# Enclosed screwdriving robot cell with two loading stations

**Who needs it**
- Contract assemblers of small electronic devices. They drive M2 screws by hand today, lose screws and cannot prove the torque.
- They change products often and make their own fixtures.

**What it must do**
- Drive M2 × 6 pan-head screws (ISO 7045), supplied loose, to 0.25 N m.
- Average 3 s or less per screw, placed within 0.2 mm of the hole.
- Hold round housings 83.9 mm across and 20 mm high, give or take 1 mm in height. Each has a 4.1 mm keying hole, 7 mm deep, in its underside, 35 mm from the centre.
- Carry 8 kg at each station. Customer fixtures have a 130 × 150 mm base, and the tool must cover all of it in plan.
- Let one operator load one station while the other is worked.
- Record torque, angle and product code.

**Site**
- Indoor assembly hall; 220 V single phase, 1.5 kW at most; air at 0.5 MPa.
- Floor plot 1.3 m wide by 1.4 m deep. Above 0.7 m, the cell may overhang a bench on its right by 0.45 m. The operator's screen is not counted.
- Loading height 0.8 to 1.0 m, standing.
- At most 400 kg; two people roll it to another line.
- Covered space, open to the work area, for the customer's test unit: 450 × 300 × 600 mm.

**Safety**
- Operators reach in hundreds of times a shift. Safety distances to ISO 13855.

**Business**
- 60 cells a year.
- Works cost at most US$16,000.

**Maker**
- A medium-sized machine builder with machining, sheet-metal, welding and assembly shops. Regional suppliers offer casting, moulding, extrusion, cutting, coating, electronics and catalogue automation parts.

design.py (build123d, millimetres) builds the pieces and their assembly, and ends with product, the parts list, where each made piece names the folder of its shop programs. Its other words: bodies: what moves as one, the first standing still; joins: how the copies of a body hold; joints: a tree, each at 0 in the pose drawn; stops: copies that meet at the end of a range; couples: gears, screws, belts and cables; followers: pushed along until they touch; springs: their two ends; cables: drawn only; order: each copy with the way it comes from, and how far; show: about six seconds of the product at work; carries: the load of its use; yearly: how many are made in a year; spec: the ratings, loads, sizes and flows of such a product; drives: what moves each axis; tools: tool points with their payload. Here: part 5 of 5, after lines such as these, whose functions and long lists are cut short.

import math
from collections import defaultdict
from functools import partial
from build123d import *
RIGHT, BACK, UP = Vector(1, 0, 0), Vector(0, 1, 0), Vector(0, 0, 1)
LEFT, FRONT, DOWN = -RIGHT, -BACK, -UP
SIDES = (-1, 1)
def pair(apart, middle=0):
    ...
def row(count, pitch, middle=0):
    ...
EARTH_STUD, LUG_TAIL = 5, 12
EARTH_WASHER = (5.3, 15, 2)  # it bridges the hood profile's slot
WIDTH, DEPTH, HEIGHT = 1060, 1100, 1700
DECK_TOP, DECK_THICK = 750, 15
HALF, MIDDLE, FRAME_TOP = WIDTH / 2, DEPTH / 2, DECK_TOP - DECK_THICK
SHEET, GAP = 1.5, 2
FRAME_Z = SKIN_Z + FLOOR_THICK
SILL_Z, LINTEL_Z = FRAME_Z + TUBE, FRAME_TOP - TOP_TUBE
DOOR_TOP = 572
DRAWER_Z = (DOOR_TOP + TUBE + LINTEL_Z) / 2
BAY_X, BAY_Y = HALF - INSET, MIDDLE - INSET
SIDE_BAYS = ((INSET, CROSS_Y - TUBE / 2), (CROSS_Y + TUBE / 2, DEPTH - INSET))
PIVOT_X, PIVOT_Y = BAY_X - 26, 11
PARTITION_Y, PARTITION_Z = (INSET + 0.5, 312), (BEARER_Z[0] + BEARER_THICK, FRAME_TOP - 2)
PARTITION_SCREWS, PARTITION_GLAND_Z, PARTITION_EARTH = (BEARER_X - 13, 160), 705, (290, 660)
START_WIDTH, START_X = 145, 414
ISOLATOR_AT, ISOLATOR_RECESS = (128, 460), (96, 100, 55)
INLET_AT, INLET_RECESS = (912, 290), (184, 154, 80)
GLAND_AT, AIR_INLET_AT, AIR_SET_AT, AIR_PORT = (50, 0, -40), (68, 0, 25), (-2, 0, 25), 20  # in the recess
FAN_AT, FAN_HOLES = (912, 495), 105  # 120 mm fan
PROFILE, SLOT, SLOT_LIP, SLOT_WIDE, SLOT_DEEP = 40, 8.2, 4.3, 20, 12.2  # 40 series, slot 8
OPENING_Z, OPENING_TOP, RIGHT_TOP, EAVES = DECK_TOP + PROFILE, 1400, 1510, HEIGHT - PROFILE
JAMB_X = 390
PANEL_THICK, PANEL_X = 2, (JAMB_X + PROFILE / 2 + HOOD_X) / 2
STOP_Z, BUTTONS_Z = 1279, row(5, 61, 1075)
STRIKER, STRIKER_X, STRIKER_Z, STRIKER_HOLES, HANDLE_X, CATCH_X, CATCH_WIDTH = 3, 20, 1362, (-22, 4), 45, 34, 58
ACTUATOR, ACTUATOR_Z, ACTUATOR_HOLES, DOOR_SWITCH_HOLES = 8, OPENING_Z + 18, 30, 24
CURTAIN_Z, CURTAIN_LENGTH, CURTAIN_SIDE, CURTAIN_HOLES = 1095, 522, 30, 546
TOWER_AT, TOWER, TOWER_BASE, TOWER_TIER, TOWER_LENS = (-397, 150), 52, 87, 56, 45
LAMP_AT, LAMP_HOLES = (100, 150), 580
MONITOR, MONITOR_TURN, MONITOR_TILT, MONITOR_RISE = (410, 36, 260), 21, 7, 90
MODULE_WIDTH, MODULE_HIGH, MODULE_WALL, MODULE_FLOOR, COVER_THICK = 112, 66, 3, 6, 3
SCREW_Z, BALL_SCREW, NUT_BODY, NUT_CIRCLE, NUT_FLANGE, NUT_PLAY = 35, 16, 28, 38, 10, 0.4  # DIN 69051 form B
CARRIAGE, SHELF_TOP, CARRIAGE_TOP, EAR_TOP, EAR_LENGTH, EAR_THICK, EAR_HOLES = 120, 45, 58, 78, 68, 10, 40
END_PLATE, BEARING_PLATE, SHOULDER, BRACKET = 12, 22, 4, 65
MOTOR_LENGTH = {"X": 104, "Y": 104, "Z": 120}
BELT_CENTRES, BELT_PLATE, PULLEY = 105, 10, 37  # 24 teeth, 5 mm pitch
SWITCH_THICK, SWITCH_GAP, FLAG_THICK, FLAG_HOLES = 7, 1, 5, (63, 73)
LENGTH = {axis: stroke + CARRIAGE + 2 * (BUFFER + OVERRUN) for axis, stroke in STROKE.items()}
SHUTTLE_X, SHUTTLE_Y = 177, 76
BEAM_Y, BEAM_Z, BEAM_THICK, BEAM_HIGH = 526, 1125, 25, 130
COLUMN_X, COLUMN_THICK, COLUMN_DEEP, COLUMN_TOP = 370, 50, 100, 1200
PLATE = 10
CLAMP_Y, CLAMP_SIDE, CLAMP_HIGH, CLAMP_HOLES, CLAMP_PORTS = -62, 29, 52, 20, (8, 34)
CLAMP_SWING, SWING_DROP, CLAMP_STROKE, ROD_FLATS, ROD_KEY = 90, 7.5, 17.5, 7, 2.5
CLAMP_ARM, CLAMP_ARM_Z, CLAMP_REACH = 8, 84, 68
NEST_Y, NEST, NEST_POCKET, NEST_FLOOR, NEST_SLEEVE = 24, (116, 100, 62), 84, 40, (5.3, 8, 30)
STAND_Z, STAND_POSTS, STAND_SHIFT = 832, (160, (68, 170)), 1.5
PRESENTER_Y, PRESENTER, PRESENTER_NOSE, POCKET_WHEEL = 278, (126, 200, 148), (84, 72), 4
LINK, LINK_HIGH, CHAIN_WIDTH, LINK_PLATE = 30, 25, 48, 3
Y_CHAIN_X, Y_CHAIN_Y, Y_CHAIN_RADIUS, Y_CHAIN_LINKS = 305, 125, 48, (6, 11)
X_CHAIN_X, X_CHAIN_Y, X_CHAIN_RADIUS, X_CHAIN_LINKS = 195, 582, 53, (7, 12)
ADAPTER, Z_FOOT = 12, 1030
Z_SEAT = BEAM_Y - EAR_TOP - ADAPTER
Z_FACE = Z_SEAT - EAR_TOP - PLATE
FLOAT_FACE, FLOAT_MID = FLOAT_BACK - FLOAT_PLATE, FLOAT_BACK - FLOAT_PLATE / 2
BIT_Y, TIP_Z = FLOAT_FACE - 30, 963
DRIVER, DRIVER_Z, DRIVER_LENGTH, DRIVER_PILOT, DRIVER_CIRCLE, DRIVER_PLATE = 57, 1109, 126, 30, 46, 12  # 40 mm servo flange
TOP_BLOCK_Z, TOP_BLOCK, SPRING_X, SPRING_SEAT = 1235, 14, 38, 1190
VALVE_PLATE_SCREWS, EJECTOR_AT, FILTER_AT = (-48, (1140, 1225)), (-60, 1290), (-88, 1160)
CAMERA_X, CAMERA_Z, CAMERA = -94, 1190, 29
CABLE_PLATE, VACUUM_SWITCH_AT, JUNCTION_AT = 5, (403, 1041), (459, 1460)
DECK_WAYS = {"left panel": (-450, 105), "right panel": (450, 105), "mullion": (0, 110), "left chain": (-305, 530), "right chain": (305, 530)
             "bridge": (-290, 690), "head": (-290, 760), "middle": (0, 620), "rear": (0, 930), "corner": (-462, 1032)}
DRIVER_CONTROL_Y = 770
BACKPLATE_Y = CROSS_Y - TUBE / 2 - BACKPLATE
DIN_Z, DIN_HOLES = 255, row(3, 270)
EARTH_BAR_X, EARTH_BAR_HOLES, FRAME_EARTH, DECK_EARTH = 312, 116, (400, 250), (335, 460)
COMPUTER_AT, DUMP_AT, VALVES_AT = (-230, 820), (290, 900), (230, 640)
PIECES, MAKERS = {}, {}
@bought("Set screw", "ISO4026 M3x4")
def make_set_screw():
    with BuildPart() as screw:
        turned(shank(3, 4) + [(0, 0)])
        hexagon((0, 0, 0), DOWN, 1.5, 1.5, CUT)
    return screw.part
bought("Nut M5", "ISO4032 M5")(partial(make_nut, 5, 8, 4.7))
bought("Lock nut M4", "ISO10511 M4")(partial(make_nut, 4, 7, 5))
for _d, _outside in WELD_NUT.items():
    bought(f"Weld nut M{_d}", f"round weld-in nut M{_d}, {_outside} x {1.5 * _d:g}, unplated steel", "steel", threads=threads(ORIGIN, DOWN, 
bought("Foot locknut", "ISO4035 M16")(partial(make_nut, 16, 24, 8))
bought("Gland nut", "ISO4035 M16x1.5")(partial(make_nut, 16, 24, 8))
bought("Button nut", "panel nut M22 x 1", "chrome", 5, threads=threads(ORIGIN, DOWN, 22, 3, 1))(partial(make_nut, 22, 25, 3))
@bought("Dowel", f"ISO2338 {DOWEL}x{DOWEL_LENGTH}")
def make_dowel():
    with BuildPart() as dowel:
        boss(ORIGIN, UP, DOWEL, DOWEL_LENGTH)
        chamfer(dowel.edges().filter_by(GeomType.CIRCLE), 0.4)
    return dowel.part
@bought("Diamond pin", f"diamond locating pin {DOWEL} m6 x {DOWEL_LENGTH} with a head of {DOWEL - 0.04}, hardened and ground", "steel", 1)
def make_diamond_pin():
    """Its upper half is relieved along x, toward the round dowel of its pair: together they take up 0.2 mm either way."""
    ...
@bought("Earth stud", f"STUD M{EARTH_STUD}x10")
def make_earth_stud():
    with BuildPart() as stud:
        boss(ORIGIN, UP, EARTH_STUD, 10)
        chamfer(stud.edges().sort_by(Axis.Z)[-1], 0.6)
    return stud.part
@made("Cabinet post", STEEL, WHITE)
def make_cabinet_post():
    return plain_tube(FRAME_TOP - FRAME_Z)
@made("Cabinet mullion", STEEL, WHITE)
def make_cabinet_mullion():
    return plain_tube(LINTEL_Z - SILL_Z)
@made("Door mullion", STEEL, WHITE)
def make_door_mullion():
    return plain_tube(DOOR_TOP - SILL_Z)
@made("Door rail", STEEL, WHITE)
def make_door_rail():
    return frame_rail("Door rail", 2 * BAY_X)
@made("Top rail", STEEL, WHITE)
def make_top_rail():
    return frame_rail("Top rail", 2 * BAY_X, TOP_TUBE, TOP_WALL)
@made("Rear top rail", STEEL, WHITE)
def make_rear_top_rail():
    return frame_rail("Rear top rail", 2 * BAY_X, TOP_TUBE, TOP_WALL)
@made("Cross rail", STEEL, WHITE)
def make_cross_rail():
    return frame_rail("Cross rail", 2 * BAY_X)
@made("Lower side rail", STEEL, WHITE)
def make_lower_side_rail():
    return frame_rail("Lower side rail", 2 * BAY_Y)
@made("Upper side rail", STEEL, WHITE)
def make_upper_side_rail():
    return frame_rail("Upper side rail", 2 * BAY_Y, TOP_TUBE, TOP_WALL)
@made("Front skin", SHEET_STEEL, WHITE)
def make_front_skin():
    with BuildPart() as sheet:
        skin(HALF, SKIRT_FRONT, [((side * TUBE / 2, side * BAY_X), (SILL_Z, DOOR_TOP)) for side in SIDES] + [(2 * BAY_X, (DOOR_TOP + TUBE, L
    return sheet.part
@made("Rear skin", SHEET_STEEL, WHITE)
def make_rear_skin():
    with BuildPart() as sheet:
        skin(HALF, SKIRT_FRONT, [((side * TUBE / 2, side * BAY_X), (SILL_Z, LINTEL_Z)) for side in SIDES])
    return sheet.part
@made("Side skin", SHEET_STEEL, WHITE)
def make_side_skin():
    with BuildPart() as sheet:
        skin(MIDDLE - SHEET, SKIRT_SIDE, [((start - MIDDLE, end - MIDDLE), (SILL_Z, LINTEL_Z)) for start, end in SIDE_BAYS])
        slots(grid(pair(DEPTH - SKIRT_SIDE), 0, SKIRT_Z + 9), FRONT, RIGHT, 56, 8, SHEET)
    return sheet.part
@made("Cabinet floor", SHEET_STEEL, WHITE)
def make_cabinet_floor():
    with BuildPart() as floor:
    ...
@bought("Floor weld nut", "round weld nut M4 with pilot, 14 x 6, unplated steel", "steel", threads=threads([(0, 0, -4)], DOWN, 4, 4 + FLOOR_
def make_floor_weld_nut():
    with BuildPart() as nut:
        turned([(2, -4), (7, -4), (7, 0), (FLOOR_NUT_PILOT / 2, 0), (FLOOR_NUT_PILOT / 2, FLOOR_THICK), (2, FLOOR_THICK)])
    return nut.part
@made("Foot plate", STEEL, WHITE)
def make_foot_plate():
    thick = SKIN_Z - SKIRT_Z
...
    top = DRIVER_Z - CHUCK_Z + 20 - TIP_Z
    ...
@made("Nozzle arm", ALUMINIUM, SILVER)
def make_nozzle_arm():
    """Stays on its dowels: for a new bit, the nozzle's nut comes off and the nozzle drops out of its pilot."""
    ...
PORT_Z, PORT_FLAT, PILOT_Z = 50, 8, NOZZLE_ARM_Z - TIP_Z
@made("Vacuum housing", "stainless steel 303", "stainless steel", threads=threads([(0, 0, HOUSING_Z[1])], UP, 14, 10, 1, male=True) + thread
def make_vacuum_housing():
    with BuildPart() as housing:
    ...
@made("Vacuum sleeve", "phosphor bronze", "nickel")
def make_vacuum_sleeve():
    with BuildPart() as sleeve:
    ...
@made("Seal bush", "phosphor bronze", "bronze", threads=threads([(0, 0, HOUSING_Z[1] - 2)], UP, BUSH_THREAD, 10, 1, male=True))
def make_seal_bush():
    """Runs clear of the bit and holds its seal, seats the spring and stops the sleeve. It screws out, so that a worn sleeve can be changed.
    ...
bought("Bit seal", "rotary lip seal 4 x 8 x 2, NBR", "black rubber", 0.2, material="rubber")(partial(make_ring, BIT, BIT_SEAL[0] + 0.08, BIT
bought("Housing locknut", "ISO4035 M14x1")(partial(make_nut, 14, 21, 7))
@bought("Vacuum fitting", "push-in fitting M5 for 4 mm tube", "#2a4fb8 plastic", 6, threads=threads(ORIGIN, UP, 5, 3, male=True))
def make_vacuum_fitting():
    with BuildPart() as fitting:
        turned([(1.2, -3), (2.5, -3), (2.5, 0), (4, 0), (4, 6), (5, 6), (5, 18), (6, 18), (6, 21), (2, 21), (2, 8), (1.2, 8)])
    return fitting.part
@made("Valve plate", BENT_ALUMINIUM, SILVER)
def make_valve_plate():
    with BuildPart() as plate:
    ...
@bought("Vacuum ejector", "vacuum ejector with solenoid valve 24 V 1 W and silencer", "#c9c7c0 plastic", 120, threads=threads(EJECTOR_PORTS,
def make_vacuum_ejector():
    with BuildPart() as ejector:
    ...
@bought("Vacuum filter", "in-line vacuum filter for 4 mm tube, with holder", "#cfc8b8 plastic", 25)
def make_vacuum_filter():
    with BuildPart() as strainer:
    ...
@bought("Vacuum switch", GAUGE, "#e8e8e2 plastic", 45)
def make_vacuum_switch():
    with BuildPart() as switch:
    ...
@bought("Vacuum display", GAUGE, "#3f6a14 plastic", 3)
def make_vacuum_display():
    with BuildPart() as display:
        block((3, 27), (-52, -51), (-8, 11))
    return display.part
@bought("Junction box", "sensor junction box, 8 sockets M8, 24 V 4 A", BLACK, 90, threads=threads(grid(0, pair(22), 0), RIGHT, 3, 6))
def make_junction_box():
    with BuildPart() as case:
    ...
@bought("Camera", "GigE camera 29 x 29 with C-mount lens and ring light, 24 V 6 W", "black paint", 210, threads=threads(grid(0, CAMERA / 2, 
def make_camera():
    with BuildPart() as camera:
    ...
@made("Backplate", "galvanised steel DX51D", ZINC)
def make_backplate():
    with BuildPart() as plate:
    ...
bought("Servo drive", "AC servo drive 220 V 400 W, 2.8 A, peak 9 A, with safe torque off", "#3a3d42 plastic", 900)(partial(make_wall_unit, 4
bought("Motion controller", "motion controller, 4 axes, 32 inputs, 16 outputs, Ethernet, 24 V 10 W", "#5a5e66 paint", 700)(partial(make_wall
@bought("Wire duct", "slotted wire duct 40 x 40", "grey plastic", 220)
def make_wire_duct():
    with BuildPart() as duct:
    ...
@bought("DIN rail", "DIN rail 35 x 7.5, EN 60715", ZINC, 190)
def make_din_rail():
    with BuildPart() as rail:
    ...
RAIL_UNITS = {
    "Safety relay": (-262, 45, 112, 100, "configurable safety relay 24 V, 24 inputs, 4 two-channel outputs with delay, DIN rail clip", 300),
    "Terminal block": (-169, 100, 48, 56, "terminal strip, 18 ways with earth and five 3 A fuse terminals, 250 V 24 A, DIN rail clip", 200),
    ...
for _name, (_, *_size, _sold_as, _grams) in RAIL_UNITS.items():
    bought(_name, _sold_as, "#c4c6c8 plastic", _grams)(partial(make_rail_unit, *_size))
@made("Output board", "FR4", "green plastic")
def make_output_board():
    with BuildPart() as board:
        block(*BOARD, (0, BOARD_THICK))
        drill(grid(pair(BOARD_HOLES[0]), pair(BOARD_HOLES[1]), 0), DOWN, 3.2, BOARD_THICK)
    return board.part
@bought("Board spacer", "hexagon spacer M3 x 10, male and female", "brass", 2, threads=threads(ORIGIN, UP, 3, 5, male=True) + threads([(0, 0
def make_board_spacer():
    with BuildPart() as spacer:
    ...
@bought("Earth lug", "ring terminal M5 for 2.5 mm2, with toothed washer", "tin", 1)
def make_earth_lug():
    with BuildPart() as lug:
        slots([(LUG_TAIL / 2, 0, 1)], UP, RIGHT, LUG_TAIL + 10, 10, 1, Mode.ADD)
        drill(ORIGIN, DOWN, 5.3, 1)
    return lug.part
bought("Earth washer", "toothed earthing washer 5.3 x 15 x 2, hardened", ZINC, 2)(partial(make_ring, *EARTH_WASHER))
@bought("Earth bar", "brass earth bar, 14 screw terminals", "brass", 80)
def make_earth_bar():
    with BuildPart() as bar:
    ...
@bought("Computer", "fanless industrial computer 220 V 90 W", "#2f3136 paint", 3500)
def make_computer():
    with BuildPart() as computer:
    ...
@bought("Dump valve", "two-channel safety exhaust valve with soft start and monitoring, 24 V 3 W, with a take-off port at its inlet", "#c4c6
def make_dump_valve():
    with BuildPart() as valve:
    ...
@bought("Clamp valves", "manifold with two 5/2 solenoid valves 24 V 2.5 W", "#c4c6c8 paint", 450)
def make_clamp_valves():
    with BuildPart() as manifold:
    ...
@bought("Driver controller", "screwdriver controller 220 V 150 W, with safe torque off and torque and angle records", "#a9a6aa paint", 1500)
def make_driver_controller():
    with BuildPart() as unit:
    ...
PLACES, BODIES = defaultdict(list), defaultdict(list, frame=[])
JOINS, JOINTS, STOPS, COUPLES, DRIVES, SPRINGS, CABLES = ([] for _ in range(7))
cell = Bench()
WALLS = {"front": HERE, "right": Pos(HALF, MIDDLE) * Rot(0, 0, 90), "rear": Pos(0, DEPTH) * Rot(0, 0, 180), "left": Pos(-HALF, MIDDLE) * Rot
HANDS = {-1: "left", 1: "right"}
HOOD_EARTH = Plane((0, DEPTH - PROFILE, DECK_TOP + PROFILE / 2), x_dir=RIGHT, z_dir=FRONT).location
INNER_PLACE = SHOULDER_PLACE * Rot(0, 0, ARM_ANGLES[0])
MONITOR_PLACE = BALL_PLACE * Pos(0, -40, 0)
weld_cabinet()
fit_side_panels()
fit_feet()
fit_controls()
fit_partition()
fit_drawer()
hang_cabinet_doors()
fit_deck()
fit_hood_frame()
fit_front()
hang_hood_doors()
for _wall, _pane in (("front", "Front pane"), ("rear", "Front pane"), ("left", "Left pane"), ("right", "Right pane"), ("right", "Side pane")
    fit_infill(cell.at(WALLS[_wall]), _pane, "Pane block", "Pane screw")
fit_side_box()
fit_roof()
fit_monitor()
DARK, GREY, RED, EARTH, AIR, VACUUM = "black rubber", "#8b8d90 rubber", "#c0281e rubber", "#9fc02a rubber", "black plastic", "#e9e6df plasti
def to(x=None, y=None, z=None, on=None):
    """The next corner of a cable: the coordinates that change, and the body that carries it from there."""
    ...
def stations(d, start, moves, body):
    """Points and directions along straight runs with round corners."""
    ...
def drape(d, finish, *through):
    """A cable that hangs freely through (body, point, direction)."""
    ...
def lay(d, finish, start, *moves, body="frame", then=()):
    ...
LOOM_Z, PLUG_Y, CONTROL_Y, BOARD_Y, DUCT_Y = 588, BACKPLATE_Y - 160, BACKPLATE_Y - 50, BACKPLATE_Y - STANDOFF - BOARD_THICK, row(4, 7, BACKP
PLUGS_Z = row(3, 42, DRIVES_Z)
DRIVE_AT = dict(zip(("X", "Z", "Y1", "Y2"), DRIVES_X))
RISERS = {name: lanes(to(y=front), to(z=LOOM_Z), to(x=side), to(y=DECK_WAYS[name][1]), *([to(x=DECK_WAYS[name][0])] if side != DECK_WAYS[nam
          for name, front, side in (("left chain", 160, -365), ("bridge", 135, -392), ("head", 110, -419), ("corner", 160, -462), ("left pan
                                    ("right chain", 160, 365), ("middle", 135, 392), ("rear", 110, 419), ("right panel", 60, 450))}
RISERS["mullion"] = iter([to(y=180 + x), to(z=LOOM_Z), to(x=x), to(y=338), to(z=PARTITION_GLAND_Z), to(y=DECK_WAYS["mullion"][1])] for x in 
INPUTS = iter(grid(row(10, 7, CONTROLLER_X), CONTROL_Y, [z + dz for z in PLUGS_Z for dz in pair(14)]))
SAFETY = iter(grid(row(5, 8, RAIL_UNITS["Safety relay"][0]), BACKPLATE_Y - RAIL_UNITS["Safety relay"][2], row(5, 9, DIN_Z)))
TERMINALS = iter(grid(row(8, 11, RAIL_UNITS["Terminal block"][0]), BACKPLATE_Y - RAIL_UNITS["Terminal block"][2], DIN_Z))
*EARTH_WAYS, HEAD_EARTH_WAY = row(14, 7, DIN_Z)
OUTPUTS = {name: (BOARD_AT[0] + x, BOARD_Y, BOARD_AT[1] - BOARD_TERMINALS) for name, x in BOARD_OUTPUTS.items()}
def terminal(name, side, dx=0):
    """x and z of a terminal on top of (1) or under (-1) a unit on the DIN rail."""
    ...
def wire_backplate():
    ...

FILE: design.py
def wire_earth():
    """A wire of its own from the earth bar to the terminal block, the frame, the deck, the hood, each side panel, each steel door and the drawer's partition."""
    ways = iter([((EARTH_BAR_X, BACKPLATE_Y - 10, z), to(y=325 - 4 * k)) for k, z in enumerate(EARTH_WAYS)])
    wire, low, (block_x, block_z) = partial(lay, 3, EARTH), FRAME_Z + 4, terminal("Terminal block", -1)
    wire((415, ISOLATOR_AT[0], ISOLATOR_AT[1] - 4), to(z=178), to(y=325), to(x=block_x + 4), to(z=block_z))  # the mains cord's earth core, unbroken past the isolator
    wire(*next(ways), to(z=152), to(x=block_x), to(z=block_z))
    wire(*next(ways), to(z=130), to(x=FRAME_EARTH[0] - LUG_TAIL, y=FRAME_EARTH[1]), to(z=FRAME_Z + 1))
    wire(*next(ways), to(x=DECK_EARTH[0] + LUG_TAIL), to(y=DECK_EARTH[1]), to(z=FRAME_TOP - 1))
    (x, y, z), hole_y = cell.at(HOOD_EARTH).point(0, LUG_TAIL, EARTH_WASHER[2] + 1), DECK_WAYS["rear"][1]
    wire(*next(ways), to(x=342), to(y=800), to(x=x), to(y=hole_y), to(z=z), to(y=y))
    for side in SIDES:
        for span in SIDE_BAYS:
            wire(*next(ways), to(z=low), to(x=side * 470), to(z=SILL_Z + 35), to(y=sum(span) / 2), to(x=side * (HALF - PANEL_EARTH[1] - LUG_TAIL)), to(z=SILL_Z + GAP + SHEET + 1))
        for name, top in (("front", DOOR_TOP), ("rear", LINTEL_Z)):
            wall, door, z = cell.at(WALLS[name]), f"{name} {HANDS[side]} door", (SILL_Z + top) / 2 - LUG_TAIL
            x, y, _ = wall.point(side * 445, 70, 0)
            strap = [(door, wall.point(side * PIVOT_X, PIVOT_Y, z - 22), UP), (door, wall.point(side * (BAY_X - GAP - SHEET - 1), PIVOT_Y, z), wall.way(RIGHT * side))]
            wire(*next(ways), to(z=low), to(x=x), to(z=SILL_Z + 8), to(y=y), to(z=z - 130), then=strap)
    wire(*next(ways), to(x=PARTITION_EARTH[0]), to(z=560), to(y=334), to(z=PARTITION_EARTH[1] - LUG_TAIL), to(y=PARTITION_Y[1] + 1))


def wire_cabinet():
    (gland_y, inlet_z), (air_y, air_z), (set_y, _) = ((INLET_AT[0] - x, INLET_AT[1] + z) for x, _, z in (GLAND_AT, AIR_INLET_AT, AIR_SET_AT))
    port_y, (dump_x, dump_y) = COMPUTER_AT[1] - 110, DUMP_AT
    lay(10, DARK, (420, *ISOLATOR_AT), to(x=385), to(z=inlet_z), to(y=gland_y), to(x=485),
        then=[("frame", (556, 868, 228), (3, 0.6, -2)), ("frame", (578, 905, 152), (-1, 2, -4)), ("frame", (522, 975, 64), (-4, 2, -1.5)), ("frame", (260, 1010, 17), LEFT)])
    cell.put("Mains plug", Pos(260, 1010, 17) * Rot(0, -90, 0), BACK * 150)
    lay(6, DARK, next(TERMINALS), to(y=225), to(x=-385), to(y=640), to(z=130), to(x=-335), to(y=port_y))
    lay(5, GREY, next(INPUTS), to(y=180), to(z=300), to(x=-365), to(y=620), to(z=130), to(x=-300), to(y=port_y))
    for side in SIDES:
        for finish, shift in zip((RED, DARK), pair(3)):
            lay(2, finish, next(TERMINALS), to(y=210 + shift), to(x=side * 455 + shift), to(y=780), to(z=FAN_AT[1] - 40 + shift), to(x=side * (HALF - 14)), to(y=FAN_AT[0] - 60))
        lay(4, GREY, next(INPUTS), to(y=85), to(z=LOOM_Z), to(x=side * START_X), to(z=DRAWER_Z - 0.5), to(y=32))
        lay(4, GREY, OUTPUTS[f"{HANDS[side]} clamp"], to(y=300 + 4 * side), to(x=355 + 4 * side), to(y=760 + 4 * side), to(z=FRAME_Z + 38), to(x=VALVES_AT[0] + side * 12), to(y=VALVES_AT[1] + 65))
    lay(8, AIR, (HALF - INLET_RECESS[2] + AIR_PORT, set_y - 34, air_z), to(y=air_y + 20))
    lay(8, AIR, (432, air_y, air_z), to(x=360), to(z=FRAME_Z + 30), to(y=dump_y), to(x=dump_x + 25))
    lay(6, AIR, (dump_x - 25, dump_y, FRAME_Z + 30), to(x=VALVES_AT[0]), to(y=830), to(y=780, z=FRAME_Z + 12), to(y=VALVES_AT[1] + 30))
    lay(4, GREY, next(SAFETY), to(y=200), to(x=370), to(y=790), to(z=FRAME_Z + 80), to(x=dump_x - 6), to(y=dump_y - 20))
    switched = (RAIL_UNITS["Contactor pair"][0], BACKPLATE_Y - RAIL_UNITS["Contactor pair"][2], DIN_Z)
    for d, finish, start, z in ((6, DARK, switched, 790), (5, GREY, next(INPUTS), 820), (4, GREY, next(SAFETY), 850)):
        lay(d, finish, start, *next(RISERS["rear"]), to(z=z), to(y=DRIVER_CONTROL_Y + 80))
    for finish, start, z in ((DARK, next(TERMINALS), STAND_Z + 35), (GREY, next(INPUTS), STAND_Z + 50)):  # the presenter's supply and its signal
        lay(5, finish, start, *next(RISERS["middle"]), to(z=z), to(y=PRESENTER_Y + PRESENTER[1]))


def motor_leads(name, riser):
    """Power and encoder cable of one servo, as far as the deck."""
    return [(d, finish, (DRIVE_AT[name], PLUG_Y, z), *next(RISERS[riser])) for d, finish, z in zip((6, 5), (DARK, GREY), PLUGS_Z)]


def through_chain(place, radius, links, moves, lane, layer=0):
    """Stations in a drag chain, from its fixed end; layer is the height over its middle line."""
    chain, low, high = cell.at(place), LINK_HIGH / 2 + layer, LINK_HIGH / 2 + 2 * radius - layer
    run = (("frame", links[1] * LINK, low, LEFT), (moves, 0, low, LEFT), (moves, layer - radius, (low + high) / 2, UP), (moves, 0, high, RIGHT), (moves, links[0] * LINK, high, RIGHT))
    return [(on, chain.point(x, lane, z), chain.way(way)) for on, x, z, way in run]


def lay_in_chain(d, finish, start, before, chain, after, then=()):
    (_, (x, y, z), way), (body, outlet, _) = chain[0], chain[-1]
    entry = [to(x=x, z=z), to(y=y)] if way[1] else [to(z=z + 32), to(y=y), to(x=x - 30, z=z), to(x=x)]
    lay(d, finish, start, *before, *entry, then=[*chain[1:-1], *stations(d, outlet, after, body), *then])


def wire_shuttle(name, side):
    x, riser, top = side * SHUTTLE_X, f"{HANDS[side]} chain", DECK_TOP + EAR_TOP + 2 * PLATE
    back, socket_z = SHUTTLE_Y + LENGTH["Y"] + BEARING_PLATE + BRACKET + MOTOR_LENGTH["Y"], DECK_TOP + SCREW_Z + 42
    for lead, y, z in zip(motor_leads(name, "middle"), (back - 40, back - 12), (socket_z + 28, socket_z + 38)):
        lay(*lead, to(z=z), to(x=x, y=y), to(z=socket_z))  # aslant, behind the reach of the shuttle's own leads
    for k, (switch_x, y, z) in enumerate(moved(Y_PLACES[side], switch_holes("Y", (MODULE_WIDTH + SWITCH_THICK) / 2))):
        lay(3, GREY, next(INPUTS), *next(RISERS["middle" if side > 0 else riser]), to(z=DECK_TOP + 12 + 4 * k), to(x=switch_x), to(y=y), to(z=z - 14))
    chain = partial(through_chain, Y_CHAIN_PLACES[side], Y_CHAIN_RADIUS, Y_CHAIN_LINKS, f"{name} shuttle")
    hole_x, hole_y = DECK_WAYS[riser]
    rear, clamp_y = SHUTTLE_MIDDLE + CHAIN_ARM_Y + 32, SHUTTLE_MIDDLE + CLAMP_Y
    for k, z in enumerate(CLAMP_PORTS):
        start = (VALVES_AT[0] + side * 12, VALVES_AT[1] - 35, FRAME_Z + 32 + 12 * k)
        lay_in_chain(4, AIR, start, [to(y=hole_y + 7 * k), to(x=hole_x + 4 - 8 * k)], chain(8 * k - 4),
                     [to(y=rear + 6 * k), to(x=x - 63, z=top + 28 + 6 * k), to(y=clamp_y + 30), to(x=x - 22, y=clamp_y - 29), to(x=x + FLOW_VALVE_X, z=top + z), to(y=clamp_y - FLOW_VALVE_ELBOW)])
    lay_in_chain(3, GREY, next(INPUTS), next(RISERS[riser]), chain(side * 11), [to(y=rear - 4), to(x=x - 64), to(y=clamp_y), to(x=x - CLAMP_SIDE / 2)])
    lay_in_chain(3, GREY, next(INPUTS), next(RISERS[riser]), chain(side * 11, 4), [to(y=rear - 4), to(x=x - 64), to(y=clamp_y + 20), to(x=x - 25, z=top + CLAMP_HIGH + 5), to(x=x + 4)])


def wire_bridge():
    for lead, x, z in zip(motor_leads("X", "bridge"), (40, 12), (915, 925)):
        socket = cell.at(X_PLACE).point(LENGTH["X"] + BEARING_PLATE - MOTOR_LENGTH["X"] + x, BELT_CENTRES + 42, SCREW_Z)
        lay(*lead, to(z=z), to(y=socket[1]), to(x=socket[0]), to(z=socket[2]))
    for k, (x, y, z) in enumerate(x_switches()):  # along the beam and down its notches to the switches' tails, behind the flag
        lay(3, GREY, next(INPUTS), *next(RISERS["bridge"]), to(z=COLUMN_TOP - 5), to(y=BEAM_Y + 20 - 4 * k), to(x=x), to(y=BEAM_Y, z=z), to(y=y + 14))

def wire_head():
    cross, head, plate_x = "X carriage", "Z carriage", MODULE_WIDTH / 2 + CABLE_PLATE
    chain = partial(through_chain, X_CHAIN_PLACE, X_CHAIN_RADIUS, X_CHAIN_LINKS, cross)
    top, (box_y, box_z), box_x = Z_FOOT + LENGTH["Z"] + BEARING_PLATE + BRACKET + MOTOR_LENGTH["Z"], JUNCTION_AT, MODULE_WIDTH / 2 - 9
    socket_y, (hole_x, hole_y) = Z_SEAT - SCREW_Z + 42, DECK_WAYS["head"]
    for (d, finish, start, *before), lane, z in zip(motor_leads("Z", "head"), (4, 12), (top - 40, top - 12)):
        lay_in_chain(d, finish, start, before, chain(lane, 3.5), [to(x=-45), to(y=470), to(z=z), to(x=-3), to(y=socket_y)])
    lay_in_chain(4, GREY, OUTPUTS["brake"], next(RISERS["head"]), chain(12, -3.5), [to(x=-54), to(y=462), to(z=top - 34), to(x=5), to(y=socket_y)])
    lay_in_chain(6, GREY, next(INPUTS), next(RISERS["head"]), chain(-4, 3.5), [to(x=-45), to(y=497), to(z=box_z), to(x=box_x), to(y=box_y + 16)])
    lay_in_chain(4, GREY, OUTPUTS["vacuum"], next(RISERS["head"]), chain(-12, 3.5), [to(x=-45), to(y=490), to(z=box_z + 12), to(x=box_x), to(y=box_y + 16)])
    lay_in_chain(5, DARK, (-200, COMPUTER_AT[1] - 110, 130), [to(y=670), to(z=230), to(x=hole_x), to(y=hole_y)], chain(4, -3.5), [to(x=CAMERA_X), to(y=Z_SEAT - CAMERA / 2), to(z=CAMERA_Z + 21)])

    # Two sleeved loops rise from the cable plate and arch over to the head
    plug = DRIVER_Z + DRIVER_LENGTH + 60
    driver_loop = [(cross, (30, 490, 1560), UP), (cross, (-45, 395, 1635), (-3, -4, 0)), (head, (-88, 297, 1490), (0.1, -0.2, -1)), ("float", (-24, BIT_Y, 1354), (1, 0, -1.7)), ("float", (0, BIT_Y, plug), DOWN)]
    lay_in_chain(6, DARK, (-40, DRIVER_CONTROL_Y, 860), [to(x=-250)], chain(-4, -3.5), [to(x=-54), to(y=490), to(z=1495), to(x=30), to(z=1540)], driver_loop)
    drape(14, DARK, *driver_loop)
    lug = Vector(HEAD_EARTH) + LEFT + BACK * LUG_TAIL
    tail = [("float", (-33, lug.Y, 1235), DOWN), ("float", lug + (-12, 0, 12), DOWN), ("float", lug, RIGHT)]
    drape(4, DARK, driver_loop[-2], *tail[:-1])  # sleeve over the earth wire
    lay_in_chain(3, EARTH, (EARTH_BAR_X, BACKPLATE_Y - 10, HEAD_EARTH_WAY), next(RISERS["head"]), chain(8), [to(x=-60), to(y=490), to(z=1501), to(x=30), to(z=1540)], driver_loop[:-1] + tail)
    air_loop = [(cross, (47, 445, 1575), UP), (cross, (0, 385, 1622), (-1, -1, 0)), (head, (-42, 325, 1490), (0.1, -0.1, -1)), (head, (6, 325, 1408), (1, 0, -1.1))]
    drape(12, DARK, *air_loop)
    ejector_y, (ejector_x, ejector_z) = Z_FACE - CABLE_PLATE - 11, EJECTOR_AT
    beside = [(head, (36, 325, 1350), DOWN), (head, (10, 342, 1290), (-1, 0.1, -0.2))]
    lay_in_chain(4, VACUUM, (DUMP_AT[0] + 17, DUMP_AT[1], FRAME_Z + 60), [to(z=FRAME_Z + 130), to(x=hole_x + 8), to(y=hole_y)], chain(-12, -3.5), [to(x=-54), to(y=472), to(z=1440), to(x=47), to(y=436), to(z=1530)],
                 [*air_loop, *beside, (head, (ejector_x + 12, ejector_y, ejector_z - 10), LEFT)])
    drape(3, DARK, (cross, (box_x, 450, box_z + 92), UP), *air_loop, (head, (30, 330, 1355), DOWN), (head, (8, 343, 1318), LEFT), (head, (ejector_x + 12, ejector_y, ejector_z + 22), LEFT))
    drape(3, GREY, (cross, (box_x, 455, box_z + 92), UP), *air_loop, (head, (0, FLOAT_MID, TOP_BLOCK_Z + TOP_BLOCK + 126), (-0.3, 0, -1)))

    # Vacuum: ejector, filter, nozzle, with a branch to the switch
    filter_y, (filter_x, filter_z) = Z_FACE - CABLE_PLATE - 15, FILTER_AT
    drape(4, VACUUM, (head, (ejector_x - 33, ejector_y, ejector_z - 28), LEFT), (head, (-110, 332, 1230), DOWN), (head, (filter_x, filter_y, filter_z + 26), (0.2, 0, -1)))
    drape(4, VACUUM, (head, (filter_x, filter_y, filter_z - 26), DOWN), (head, (-88, 320, 1072), (0.1, -0.2, -1)), ("float", (-PORT_FLAT - 21, BIT_Y, TIP_Z + PORT_Z), RIGHT))
    switch_y, switch_z = VACUUM_SWITCH_AT
    bundle = [(cross, (plate_x + 7, 420, 1310), (0, -0.1, -1)), (cross, (plate_x + 7, 400, 1112), (0, -0.1, -1))]
    drape(11, DARK, *bundle)
    drape(4, VACUUM, (head, (ejector_x - 33, ejector_y, ejector_z - 8), LEFT), (head, (-125, 370, 1300), (0, 1, 0.5)), (cross, (-50, 445, 1370), RIGHT), (cross, (40, 445, 1370), RIGHT),
          (cross, (plate_x + 9, 434, 1345), (0, -0.5, -1)), *bundle, (cross, (plate_x + 18, switch_y - 18, switch_z + 31), DOWN))
    drape(3, GREY, (cross, (box_x, box_y + 8, box_z - 12), DOWN), (cross, (plate_x + 8, 445, 1380), (0, -0.4, -1)), *bundle, (cross, (plate_x + 12, 412, 1060), DOWN), (cross, (plate_x + 15, switch_y - 11, switch_z), FRONT))
    for k, (x, y, z) in enumerate(moved(Z_PLACE, switch_holes("Z", (MODULE_WIDTH + SWITCH_THICK) / 2))):
        lay(3, GREY, (x, y + 14, z), to(y=y + 36 - 4 * k), to(z=1385 + 4 * k), to(y=box_y - 4 * k), to(x=box_x), to(z=box_z - 12), body=cross)


def wire_hood():
    for x, riser in ((4 - JAMB_X, "left panel"), (-PROFILE / 2 - 4, "mullion"), (PROFILE / 2 + 4, "mullion"), (JAMB_X - 4, "right panel")):
        lay(4, DARK, next(SAFETY), *next(RISERS[riser]), to(z=DECK_TOP + 15), to(x=x, y=PROFILE + 20, z=DECK_TOP + 45), to(z=CURTAIN_Z - CURTAIN_LENGTH / 2))
    lay(5, GREY, next(SAFETY), *next(RISERS["right panel"]), to(z=900), to(x=PANEL_X, z=STOP_Z), to(y=42))
    for z in BUTTONS_Z:
        start = [(-150, COMPUTER_AT[1] - 110, 130), to(y=480), to(z=200), to(x=420)] if z == BUTTONS_Z[3] else [next(INPUTS)]
        lay(4, GREY, *start, *next(RISERS["right panel"]), to(z=z - 60), to(x=PANEL_X, z=z), to(y=32))
    lay(4, GREY, OUTPUTS["work light"], *next(RISERS["right panel"]), to(z=EAVES - 100), to(y=LAMP_AT[1], z=HEIGHT - 16), to(x=LAMP_AT[0] + LAMP_HOLES / 2 + 10))
    for lamp, shift in zip(("red", "amber", "green"), row(3, 3)):
        lay(3, GREY, OUTPUTS[lamp], *next(RISERS["left panel"]), to(z=EAVES - 100), to(x=TOWER_AT[0] + shift, y=TOWER_AT[1], z=EAVES), to(z=HEIGHT + SHEET + 40))
    for name in ("left", "rear"):
        for side in SIDES:
            wall = cell.at(WALLS[name])
            x, y, lintel, catch = side * 10, PROFILE - 6 + 2 * side, OPENING_TOP + PROFILE + 2, OPENING_TOP - 8
            run = ((400 if name == "rear" else -400, y, lintel), (x, y, lintel), (x, PROFILE + 17, lintel), (x, PROFILE + 17, catch), (x, PROFILE + 4, catch))
            lay(3, GREY, next(SAFETY), *next(RISERS["corner"]), to(z=lintel), *(to(*wall.point(*p)) for p in run))
            x, y, low = side * CATCH_X, PROFILE + 18 + 3 * side, DECK_TOP + 20
            run = ((400 if name == "rear" else -400, y, low), (x, y, low), (x, y, ACTUATOR_Z), (x, 35, ACTUATOR_Z))
            lay(4, GREY, next(SAFETY), *next(RISERS["corner"]), to(z=low), *(to(*wall.point(*p)) for p in run))

    # One conduit takes video, USB and 24 V to the monitor
    inner, screen, (hole_x, hole_y), top = cell.at(INNER_PLACE), cell.at(MONITOR_PLACE), DECK_WAYS["left panel"], MONITOR[2] / 2
    meet_y, meet_z = 220, 240
    conduit = [*stations(14, (hole_x, meet_y - 20, meet_z), [to(y=hole_y), to(z=STOP_Z), to(y=-3)], "frame"),
               ("frame", (-500, -56, 1272), LEFT), ("frame", (-562, -30, 1318), (-0.3, 0.5, 1)), ("monitor arm", inner.point(65, 0, -10), inner.way(RIGHT)),
               ("monitor arm", inner.point(105, 0, -10), inner.way(RIGHT)), ("monitor arm", inner.point(170, 0, -32), inner.way(RIGHT)),
               ("monitor link", screen.point(150, 50, -78), screen.way(LEFT + (BACK + UP) * 0.3)), ("monitor link", screen.point(45, 110, -80), screen.way(LEFT)),
               ("monitor", screen.point(0, 0, -65), screen.way(FRONT))]  # it bows out and enters under the ball head, with slack for the whole swivel
    lay(14, DARK, (-250, COMPUTER_AT[1] - 110, 135), to(y=560), to(z=meet_z), to(x=hole_x), to(y=meet_y), then=conduit)
    lay(4, DARK, next(TERMINALS), to(y=280), to(z=195), to(x=-400), to(x=hole_x, z=meet_z), to(y=meet_y), then=conduit)
    loop = (((-22, top + 68), UP), ((5, top + 108), BACK), ((30, top + 70), DOWN), ((24, top - 40), DOWN), ((0, top - 65), FRONT))
    drape(6, GREY, *(("monitor", screen.point(READER_X, *place), screen.way(way)) for place, way in loop))


wire_backplate()
wire_earth()
wire_cabinet()
for _name, _side in zip(("Y1", "Y2"), SIDES):
    wire_shuttle(_name, _side)
wire_bridge()
wire_head()
wire_hood()

def copies(name):
    piece = MAKERS[name]()
    return [place * piece for place in PLACES[name]]


if __name__ == "__main__":
    assembly = Compound(children=[
        *copies("Cabinet floor"),  # Cabinet floor
        *copies("Floor weld nut"),  # Floor weld nut
        *copies("Earth stud"),  # Earth stud
        *copies("Cabinet post"),  # Cabinet post
        *copies("Door rail"),  # Door rail
        *copies("Weld nut M5"),  # Weld nut M5
        *copies("Top rail"),  # Top rail
        *copies("Weld nut M8"),  # Weld nut M8
        *copies("Door mullion"),  # Door mullion
        *copies("Door keeper"),  # Door keeper
        *copies("Lower side rail"),  # Lower side rail
        *copies("Upper side rail"),  # Upper side rail
        *copies("Cabinet mullion"),  # Cabinet mullion
        *copies("Rear top rail"),  # Rear top rail
        *copies("Cross rail"),  # Cross rail
        *copies("Slide bearer"),  # Slide bearer
        *copies("Foot plate"),  # Foot plate
        *copies("Start plate"),  # Start plate
        *copies("Side skin"),  # Side skin
        *copies("Front skin"),  # Front skin
        *copies("Rear skin"),  # Rear skin
        *copies("Earth lug"),  # Earth lug
        *copies("Nut M5"),  # Nut M5
        *copies("Plain panel"),  # Plain panel
        *copies("Button screw M5x8"),  # Button screw M5x8
        *copies("Fan panel"),  # Fan panel
        *copies("Fan"),  # Fan
        *copies("Button screw M4x8"),  # Button screw M4x8
        *copies("Isolator panel"),  # Isolator panel
        *copies("Isolator recess"),  # Isolator recess
        *copies("Isolator"),  # Isolator
        *copies("Isolator knob"),  # Isolator knob
        *copies("Inlet panel"),  # Inlet panel
        *copies("Inlet recess"),  # Inlet recess
        *copies("Cable gland"),  # Cable gland
        *copies("Air inlet"),  # Air inlet
        *copies("Gland nut"),  # Gland nut
        *copies("Air set"),  # Air set
        *copies("Caster packing"),  # Caster packing
        *copies("Caster"),  # Caster
        *copies("Cap screw M6x20"),  # Cap screw M6x20
        *copies("Levelling foot"),  # Levelling foot
        *copies("Foot pad"),  # Foot pad
        *copies("Foot locknut"),  # Foot locknut
        *copies("Backplate"),  # Backplate
        *copies("DIN rail"),  # DIN rail
        *copies("Button screw M4x6"),  # Button screw M4x6
        *copies("Safety relay"),  # Safety relay
        *copies("Terminal block"),  # Terminal block
        *copies("Contactor pair"),  # Contactor pair
        *copies("Mains filter"),  # Mains filter
        *copies("Circuit breaker"),  # Circuit breaker
        *copies("Power supply"),  # Power supply
        *copies("Wire duct"),  # Wire duct
        *copies("Servo drive"),  # Servo drive
        *copies("Motion controller"),  # Motion controller
        *copies("Earth bar"),  # Earth bar
        *copies("Board spacer"),  # Board spacer
        *copies("Output board"),  # Output board
        *copies("Button screw M3x5"),  # Button screw M3x5
        *copies("Button screw M5x10"),  # Button screw M5x10
        *copies("Computer"),  # Computer
        *copies("Dump valve"),  # Dump valve
        *copies("Clamp valves"),  # Clamp valves
        *copies("Drawer partition"),  # Drawer partition
        *copies("Push button"),  # Push button
        *copies("Button nut"),  # Button nut
        *copies("Slide channel"),  # Slide channel
        *copies("Slide runner"),  # Slide runner
        *copies("Drawer front"),  # Drawer front
        *copies("Drawer tray"),  # Drawer tray
        *copies("Drawer pull"),  # Drawer pull
        *copies("Keyboard"),  # Keyboard
        *copies("Front door"),  # Front door
        *copies("Lock housing"),  # Lock housing
        *copies("Lock handle"),  # Lock handle
        *copies("Pivot washer"),  # Pivot washer
        *copies("Pivot screw"),  # Pivot screw
        *copies("Lock cam"),  # Lock cam
        *copies("Rear door"),  # Rear door
        *copies("Deck"),  # Deck
        *copies("Deck grommet"),  # Deck grommet
        *copies("Driver controller"),  # Driver controller
        *copies("Dowel"),  # Dowel
        *copies("Diamond pin"),  # Diamond pin
        *copies("Y base"),  # Y base
        *copies("Y guide rail"),  # Y guide rail
        *copies("Cap screw M4x16"),  # Cap screw M4x16
        *copies("Carriage"),  # Carriage
        *copies("Guide block"),  # Guide block
        *copies("Y ball screw"),  # Y ball screw
        *copies("Y ball nut"),  # Y ball nut
        *copies("Cap screw M5x20"),  # Cap screw M5x20
        *copies("Switch flag"),  # Switch flag
        *copies("Cap screw M3x10"),  # Cap screw M3x10
        *copies("Bearing plate"),  # Bearing plate
        *copies("Stud buffer"),  # Stud buffer
        *copies("Cap screw M4x25"),  # Cap screw M4x25
        *copies("Idle bearing inner ring"),  # Idle bearing inner ring
        *copies("Idle bearing outer ring"),  # Idle bearing outer ring
        *copies("End plate"),  # End plate
        *copies("Buffer"),  # Buffer
        *copies("Fixed bearing inner ring"),  # Fixed bearing inner ring
        *copies("Fixed bearing outer ring"),  # Fixed bearing outer ring
        *copies("Bearing locknut"),  # Bearing locknut
        *copies("Bearing cap"),  # Bearing cap
        *copies("Coupling"),  # Coupling
        *copies("Motor bracket"),  # Motor bracket
        *copies("Servo motor"),  # Servo motor
        *copies("Servo rotor"),  # Servo rotor
        *copies("Cap screw M5x80"),  # Cap screw M5x80
        *copies("Axis switch"),  # Axis switch
        *copies("Button screw M3x10"),  # Button screw M3x10
        *copies("Cap screw M6x16"),  # Cap screw M6x16
        *copies("Y cover"),  # Y cover
        *copies("Button screw M3x8"),  # Button screw M3x8
        *copies("Shuttle plate"),  # Shuttle plate
        *copies("Cap screw M5x12"),  # Cap screw M5x12
        *copies("Y chain arm"),  # Y chain arm
        *copies("Cap screw M5x16"),  # Cap screw M5x16
        *copies("Fixture plate"),  # Fixture plate
        *copies("Nest riser"),  # Nest riser
        *copies("Nest"),  # Nest
        *copies("Nest sleeve"),  # Nest sleeve
        *copies("Nest washer"),  # Nest washer
        *copies("Cap screw M5x40"),  # Cap screw M5x40
        *copies("Clamp cylinder"),  # Clamp cylinder
        *copies("Clamp piston"),  # Clamp piston
        *copies("Clamp rod"),  # Clamp rod
        *copies("Work sensor"),  # Work sensor
        *copies("Cap screw M3x60"),  # Cap screw M3x60
        *copies("Clamp arm"),  # Clamp arm
        *copies("Clamp pad"),  # Clamp pad
        *copies("Cap screw M4x12"),  # Cap screw M4x12
        *copies("Y drag chain run"),  # Y drag chain run
        *copies("Y drag chain loop"),  # Y drag chain loop
        *copies("Button screw M4x10"),  # Button screw M4x10
        *copies("Stand post"),  # Stand post
        *copies("Cap screw M6x25"),  # Cap screw M6x25
        *copies("Stand plate"),  # Stand plate
        *copies("Presenter stop"),  # Presenter stop
        *copies("Calibration post"),  # Calibration post
        *copies("Presenter"),  # Presenter
        *copies("Presenter separator"),  # Presenter separator
        *copies("Presenter keypad"),  # Presenter keypad
        *copies("Presenter display"),  # Presenter display
        *copies("Presenter left side"),  # Presenter left side
        *copies("Presenter right side"),  # Presenter right side
        *copies("Reject cup"),  # Reject cup
        *copies("Column"),  # Column
        *copies("Cap screw M8x30"),  # Cap screw M8x30
        *copies("Beam"),  # Beam
        *copies("Gusset"),  # Gusset
        *copies("Cap screw M6x60"),  # Cap screw M6x60
        *copies("X base"),  # X base
        *copies("X guide rail"),  # X guide rail
        *copies("X carriage"),  # X carriage
        *copies("X ball screw"),  # X ball screw
        *copies("X ball nut"),  # X ball nut
        *copies("X switch flag"),  # X switch flag
        *copies("X bearing plate"),  # X bearing plate
        *copies("X end plate"),  # X end plate
        *copies("Belt plate"),  # Belt plate
        *copies("Cap screw M5x25"),  # Cap screw M5x25
        *copies("Pulley"),  # Pulley
        *copies("Motor pulley"),  # Motor pulley
        *copies("Belt"),  # Belt
        *copies("Belt cover"),  # Belt cover
        *copies("X cover"),  # X cover
        *copies("Chain tray"),  # Chain tray
        *copies("Adapter plate"),  # Adapter plate
        *copies("Camera"),  # Camera
        *copies("Cap screw M3x16"),  # Cap screw M3x16
        *copies("X chain arm"),  # X chain arm
        *copies("X drag chain run"),  # X drag chain run
        *copies("X drag chain loop"),  # X drag chain loop
        *copies("Button screw M4x12"),  # Button screw M4x12
        *copies("Lock nut M4"),  # Lock nut M4
        *copies("Z base"),  # Z base
        *copies("Z guide rail"),  # Z guide rail
        *copies("Z ball screw"),  # Z ball screw
        *copies("Z ball nut"),  # Z ball nut
        *copies("Brake servo motor"),  # Brake servo motor
        *copies("Brake servo rotor"),  # Brake servo rotor
        *copies("Z cover"),  # Z cover
        *copies("Cable plate"),  # Cable plate
        *copies("Junction box"),  # Junction box
        *copies("Tie anchor"),  # Tie anchor
        *copies("Vacuum switch"),  # Vacuum switch
        *copies("Vacuum display"),  # Vacuum display
        *copies("Button screw M3x6"),  # Button screw M3x6
        *copies("Z plate"),  # Z plate
        *copies("Float rail"),  # Float rail
        *copies("Float stop"),  # Float stop
        *copies("Float bumper"),  # Float bumper
        *copies("Valve plate"),  # Valve plate
        *copies("Vacuum ejector"),  # Vacuum ejector
        *copies("Cap screw M3x25"),  # Cap screw M3x25
        *copies("Vacuum fitting"),  # Vacuum fitting
        *copies("Vacuum filter"),  # Vacuum filter
        *copies("Float plate"),  # Float plate
        *copies("Float block"),  # Float block
        *copies("Cap screw M3x8"),  # Cap screw M3x8
        *copies("Driver plate"),  # Driver plate
        *copies("Driver body"),  # Driver body
        *copies("Driver flange"),  # Driver flange
        *copies("Driver cap"),  # Driver cap
        *copies("Driver rotor"),  # Driver rotor
        *copies("Cap screw M4x20"),  # Cap screw M4x20
        *copies("Nozzle arm"),  # Nozzle arm
        *copies("Housing locknut"),  # Housing locknut
        *copies("Bit"),  # Bit
        *copies("Set screw"),  # Set screw
        *copies("Vacuum housing"),  # Vacuum housing
        *copies("Vacuum sleeve"),  # Vacuum sleeve
        *copies("Sleeve spring"),  # Sleeve spring
        *copies("Seal bush"),  # Seal bush
        *copies("Bit seal"),  # Bit seal
        *copies("Float spring"),  # Float spring
        *copies("Top block"),  # Top block
        *copies("Spring guide"),  # Spring guide
        *copies("Height probe"),  # Height probe
        *copies("Probe plunger"),  # Probe plunger
        *copies("Deck washer"),  # Deck washer
        *copies("Button screw M8x20"),  # Button screw M8x20
        *copies("Hood cross rail"),  # Hood cross rail
        *copies("Anchor"),  # Anchor
        *copies("Anchor bolt"),  # Anchor bolt
        *copies("Front upright"),  # Front upright
        *copies("Hood sill"),  # Hood sill
        *copies("Side upright"),  # Side upright
        *copies("Hood side rail"),  # Hood side rail
        *copies("Hood post"),  # Hood post
        *copies("Hammer nut"),  # Hammer nut
        *copies("Earth washer"),  # Earth washer
        *copies("Light curtain"),  # Light curtain
        *copies("Curtain window"),  # Curtain window
        *copies("Curtain strip"),  # Curtain strip
        *copies("Panel block"),  # Panel block
        *copies("Button panel"),  # Button panel
        *copies("Conduit panel"),  # Conduit panel
        *copies("Computer button"),  # Computer button
        *copies("Stop guard"),  # Stop guard
        *copies("Emergency stop button"),  # Emergency stop button
        *copies("Panel grommet"),  # Panel grommet
        *copies("Magnet catch"),  # Magnet catch
        *copies("Button screw M5x12"),  # Button screw M5x12
        *copies("Door switch"),  # Door switch
        *copies("Left hood door"),  # Left hood door
        *copies("Hinge frame leaf"),  # Hinge frame leaf
        *copies("Hinge door leaf"),  # Hinge door leaf
        *copies("Door handle"),  # Door handle
        *copies("Striker plate"),  # Striker plate
        *copies("Door actuator"),  # Door actuator
        *copies("Rear hood door"),  # Rear hood door
        *copies("Pane block"),  # Pane block
        *copies("Front pane"),  # Front pane
        *copies("Pane screw"),  # Pane screw
        *copies("Left pane"),  # Left pane
        *copies("Right pane"),  # Right pane
        *copies("Side pane"),  # Side pane
        *copies("Narrow pane"),  # Narrow pane
        *copies("Side box shell"),  # Side box shell
        *copies("Side box bottom"),  # Side box bottom
        *copies("Cap screw M5x10"),  # Cap screw M5x10
        *copies("Side box top"),  # Side box top
        *copies("Roof"),  # Roof
        *copies("Tower light"),  # Tower light
        *copies("Green lens"),  # Green lens
        *copies("Amber lens"),  # Amber lens
        *copies("Red lens"),  # Red lens
        *copies("Work light"),  # Work light
        *copies("Arm bracket"),  # Arm bracket
        *copies("Inner arm link"),  # Inner arm link
        *copies("Outer arm link"),  # Outer arm link
        *copies("Arm head"),  # Arm head
        *copies("Cable tie"),  # Cable tie
        *copies("Monitor"),  # Monitor
        *copies("Monitor screen"),  # Monitor screen
        *copies("Code reader"),  # Code reader
        *copies("Mains plug"),  # Mains plug
    ])

# Over the presenter the controller stops Z at the pick height; beyond it sleeve and float give 19 mm, and the height probe trips
PICK = STAND_Z + PLATE + PRESENTER_NOSE[1] + POCKET_WHEEL + 0.2 - TIP_Z
WORK_TOP = NEST_FLOOR + 24  # above the fixture plate; the clamp holds work 17 to 26 high
DRIVE, REACH, TURNS = -58, BIT_Y - SHUTTLE_MIDDLE - NEST_Y, 1080


def swing(name, closes):
    """The two moves of a clamp: over the nest and down on the work, or up and away."""
    over = {"move": {f"{name} clamp": SWING_DROP, f"{name} swing": CLAMP_SWING}, "seconds": 0.2}
    end = {f"{name} clamp": CLAMP_ARM_Z - PLATE - WORK_TOP} if closes else {f"{name} clamp": 0, f"{name} swing": 0}
    return [over, {"move": end, "seconds": 0.2}]


def one_screw(x, count):
    """Picks a screw at the presenter and drives it at x; the X axis counts to the left."""
    return [{"move": {"Z": PICK}, "seconds": 0.3}, {"move": {"Z": 10}, "seconds": 0.3}, {"move": {"X": -x}, "seconds": 0.5},
            {"move": {"Z": DRIVE}, "seconds": 0.3}, {"move": {"spindle": count * TURNS, "sleeve": 3, "float": 4}, "seconds": 0.5, "steady": True},
            {"move": {"Z": 10, "sleeve": 0, "float": 0}, "seconds": 0.3}]


product = {
    "name": "Twin-station gantry screwdriving robot cell",
    "yearly": 60,
    "pieces": {name: PIECES[name] for name in PLACES},
    "bodies": BODIES,
    "joins": JOINS,  # screws in the modules, on the shuttles, the head, the drawer and the monitor are set with medium thread lock; none goes near the acrylic
    "joints": JOINTS,
    "stops": STOPS,
    "couples": COUPLES,
    "followers": [{"joint": "probe", "between": ["Probe plunger-1", "Float plate-1"], "toward": -1}],
    "springs": SPRINGS,
    "drives": DRIVES,
    "tools": [{"on": "Bit-1", "at": [0, BIT_Y, TIP_Z + 2], "payload_kg": 0.01}]
    + [{"on": f"Nest-{k}", "at": [side * SHUTTLE_X, SHUTTLE_MIDDLE + NEST_Y, DECK_TOP + EAR_TOP + 2 * PLATE + NEST_FLOOR], "payload_kg": 8} for k, side in enumerate(SIDES, 1)],
    # 220 V, 7 A: plug, gland, isolator (20 A), breaker (C10), filter; then the 24 V supply, the computer (0.4 A) and the two contactors (12 A). The cord's earth core goes straight to the terminal block, and on to the earth bar.
    # Switched 220 V, from the contactors: four servo drives (2.8 A, peak 9 A each) and the driver controller (0.7 A).
    # 24 V, 10 A, from the supply through five 3 A fuse terminals: safety relay, motion controller, output board, both fans with the monitor (1.2 A), presenter (0.4 A).
    # Safe 24 V, 2 A, from the safety relay's four outputs: torque off of the four servo drives and the driver controller; brake channel of the output board; dump valve; contactor coils.
    # X, Y1, Y2 and Z motors: each from its servo drive by a 6 mm cable, 4 x 0.75 mm2; each encoder to the same drive by a 5 mm shielded cable. Those of Z run in the X chain.
    # Driver motor and encoder: from the driver controller by one 6 mm hybrid cable, through the X chain and the thick loop, beside the head's own earth wire.
    # Output board, 1 A a channel: Z brake (0.3 A, X chain), ejector valve (junction box, thin loop), two clamp valves, three tower lamps, work light (0.5 A).
    # Motion controller inputs: X and Y switches, clamp reed switches and work sensors (Y chains), presenter, start and panel buttons; Z switches, vacuum switch and height probe through the junction box.
    # Safety relay: the hood is one room, so either light curtain, any door switch or catch reed, or the stop button stops all seven drives. The servos brake at once and the dump valve
    # vents both clamps; after 0.1 s the Z brake loses its supply, and after 0.2 s all five motors lose their torque. A door or the stop button then drops both contactors too, and needs the reset button.
    # After a curtain, a start button resumes the cycle. Over its foremost 100 mm a shuttle creeps with limited thrust.
    # Air, 0.5 MPa: air set, inlet, dump valve, clamp valves. The ejector is fed ahead of the dump valve, so that a stop drops no screw.
    # Computer: camera (power over Ethernet, X chain), motion controller (Ethernet), monitor and code reader (conduit), blue button.
    "cables": CABLES,
    "order": cell.steps,
    "show": [*swing("Y1", True), {"move": {"Y1": REACH + 15}, "seconds": 0.5}, *one_screw(-SHUTTLE_X - 30, 1),
             *swing("Y2", True), {"move": {"X": 0, "Y1": 0, "Y2": REACH + 15}, "seconds": 0.6}, *swing("Y1", False), *one_screw(SHUTTLE_X + 30, 2),
             {"move": {"X": 0, "Y2": 0, "Z": 0}, "seconds": 0.6}, *swing("Y2", False)],
    "carries": [{"on": ["Nest-1"], "newtons": 200}, {"on": ["Nest-2"], "newtons": 200}],  # payload, clamp and thrust
    "spec": {"grams": 340000, "volts": 220, "watts": 1500,
             "flows": [{"of": "air", "bar": 0.8, "in": [1.45, BIT_Y, TIP_Z + 1], "out": [-PORT_FLAT - 18, BIT_Y, TIP_Z + PORT_Z]}]},
}
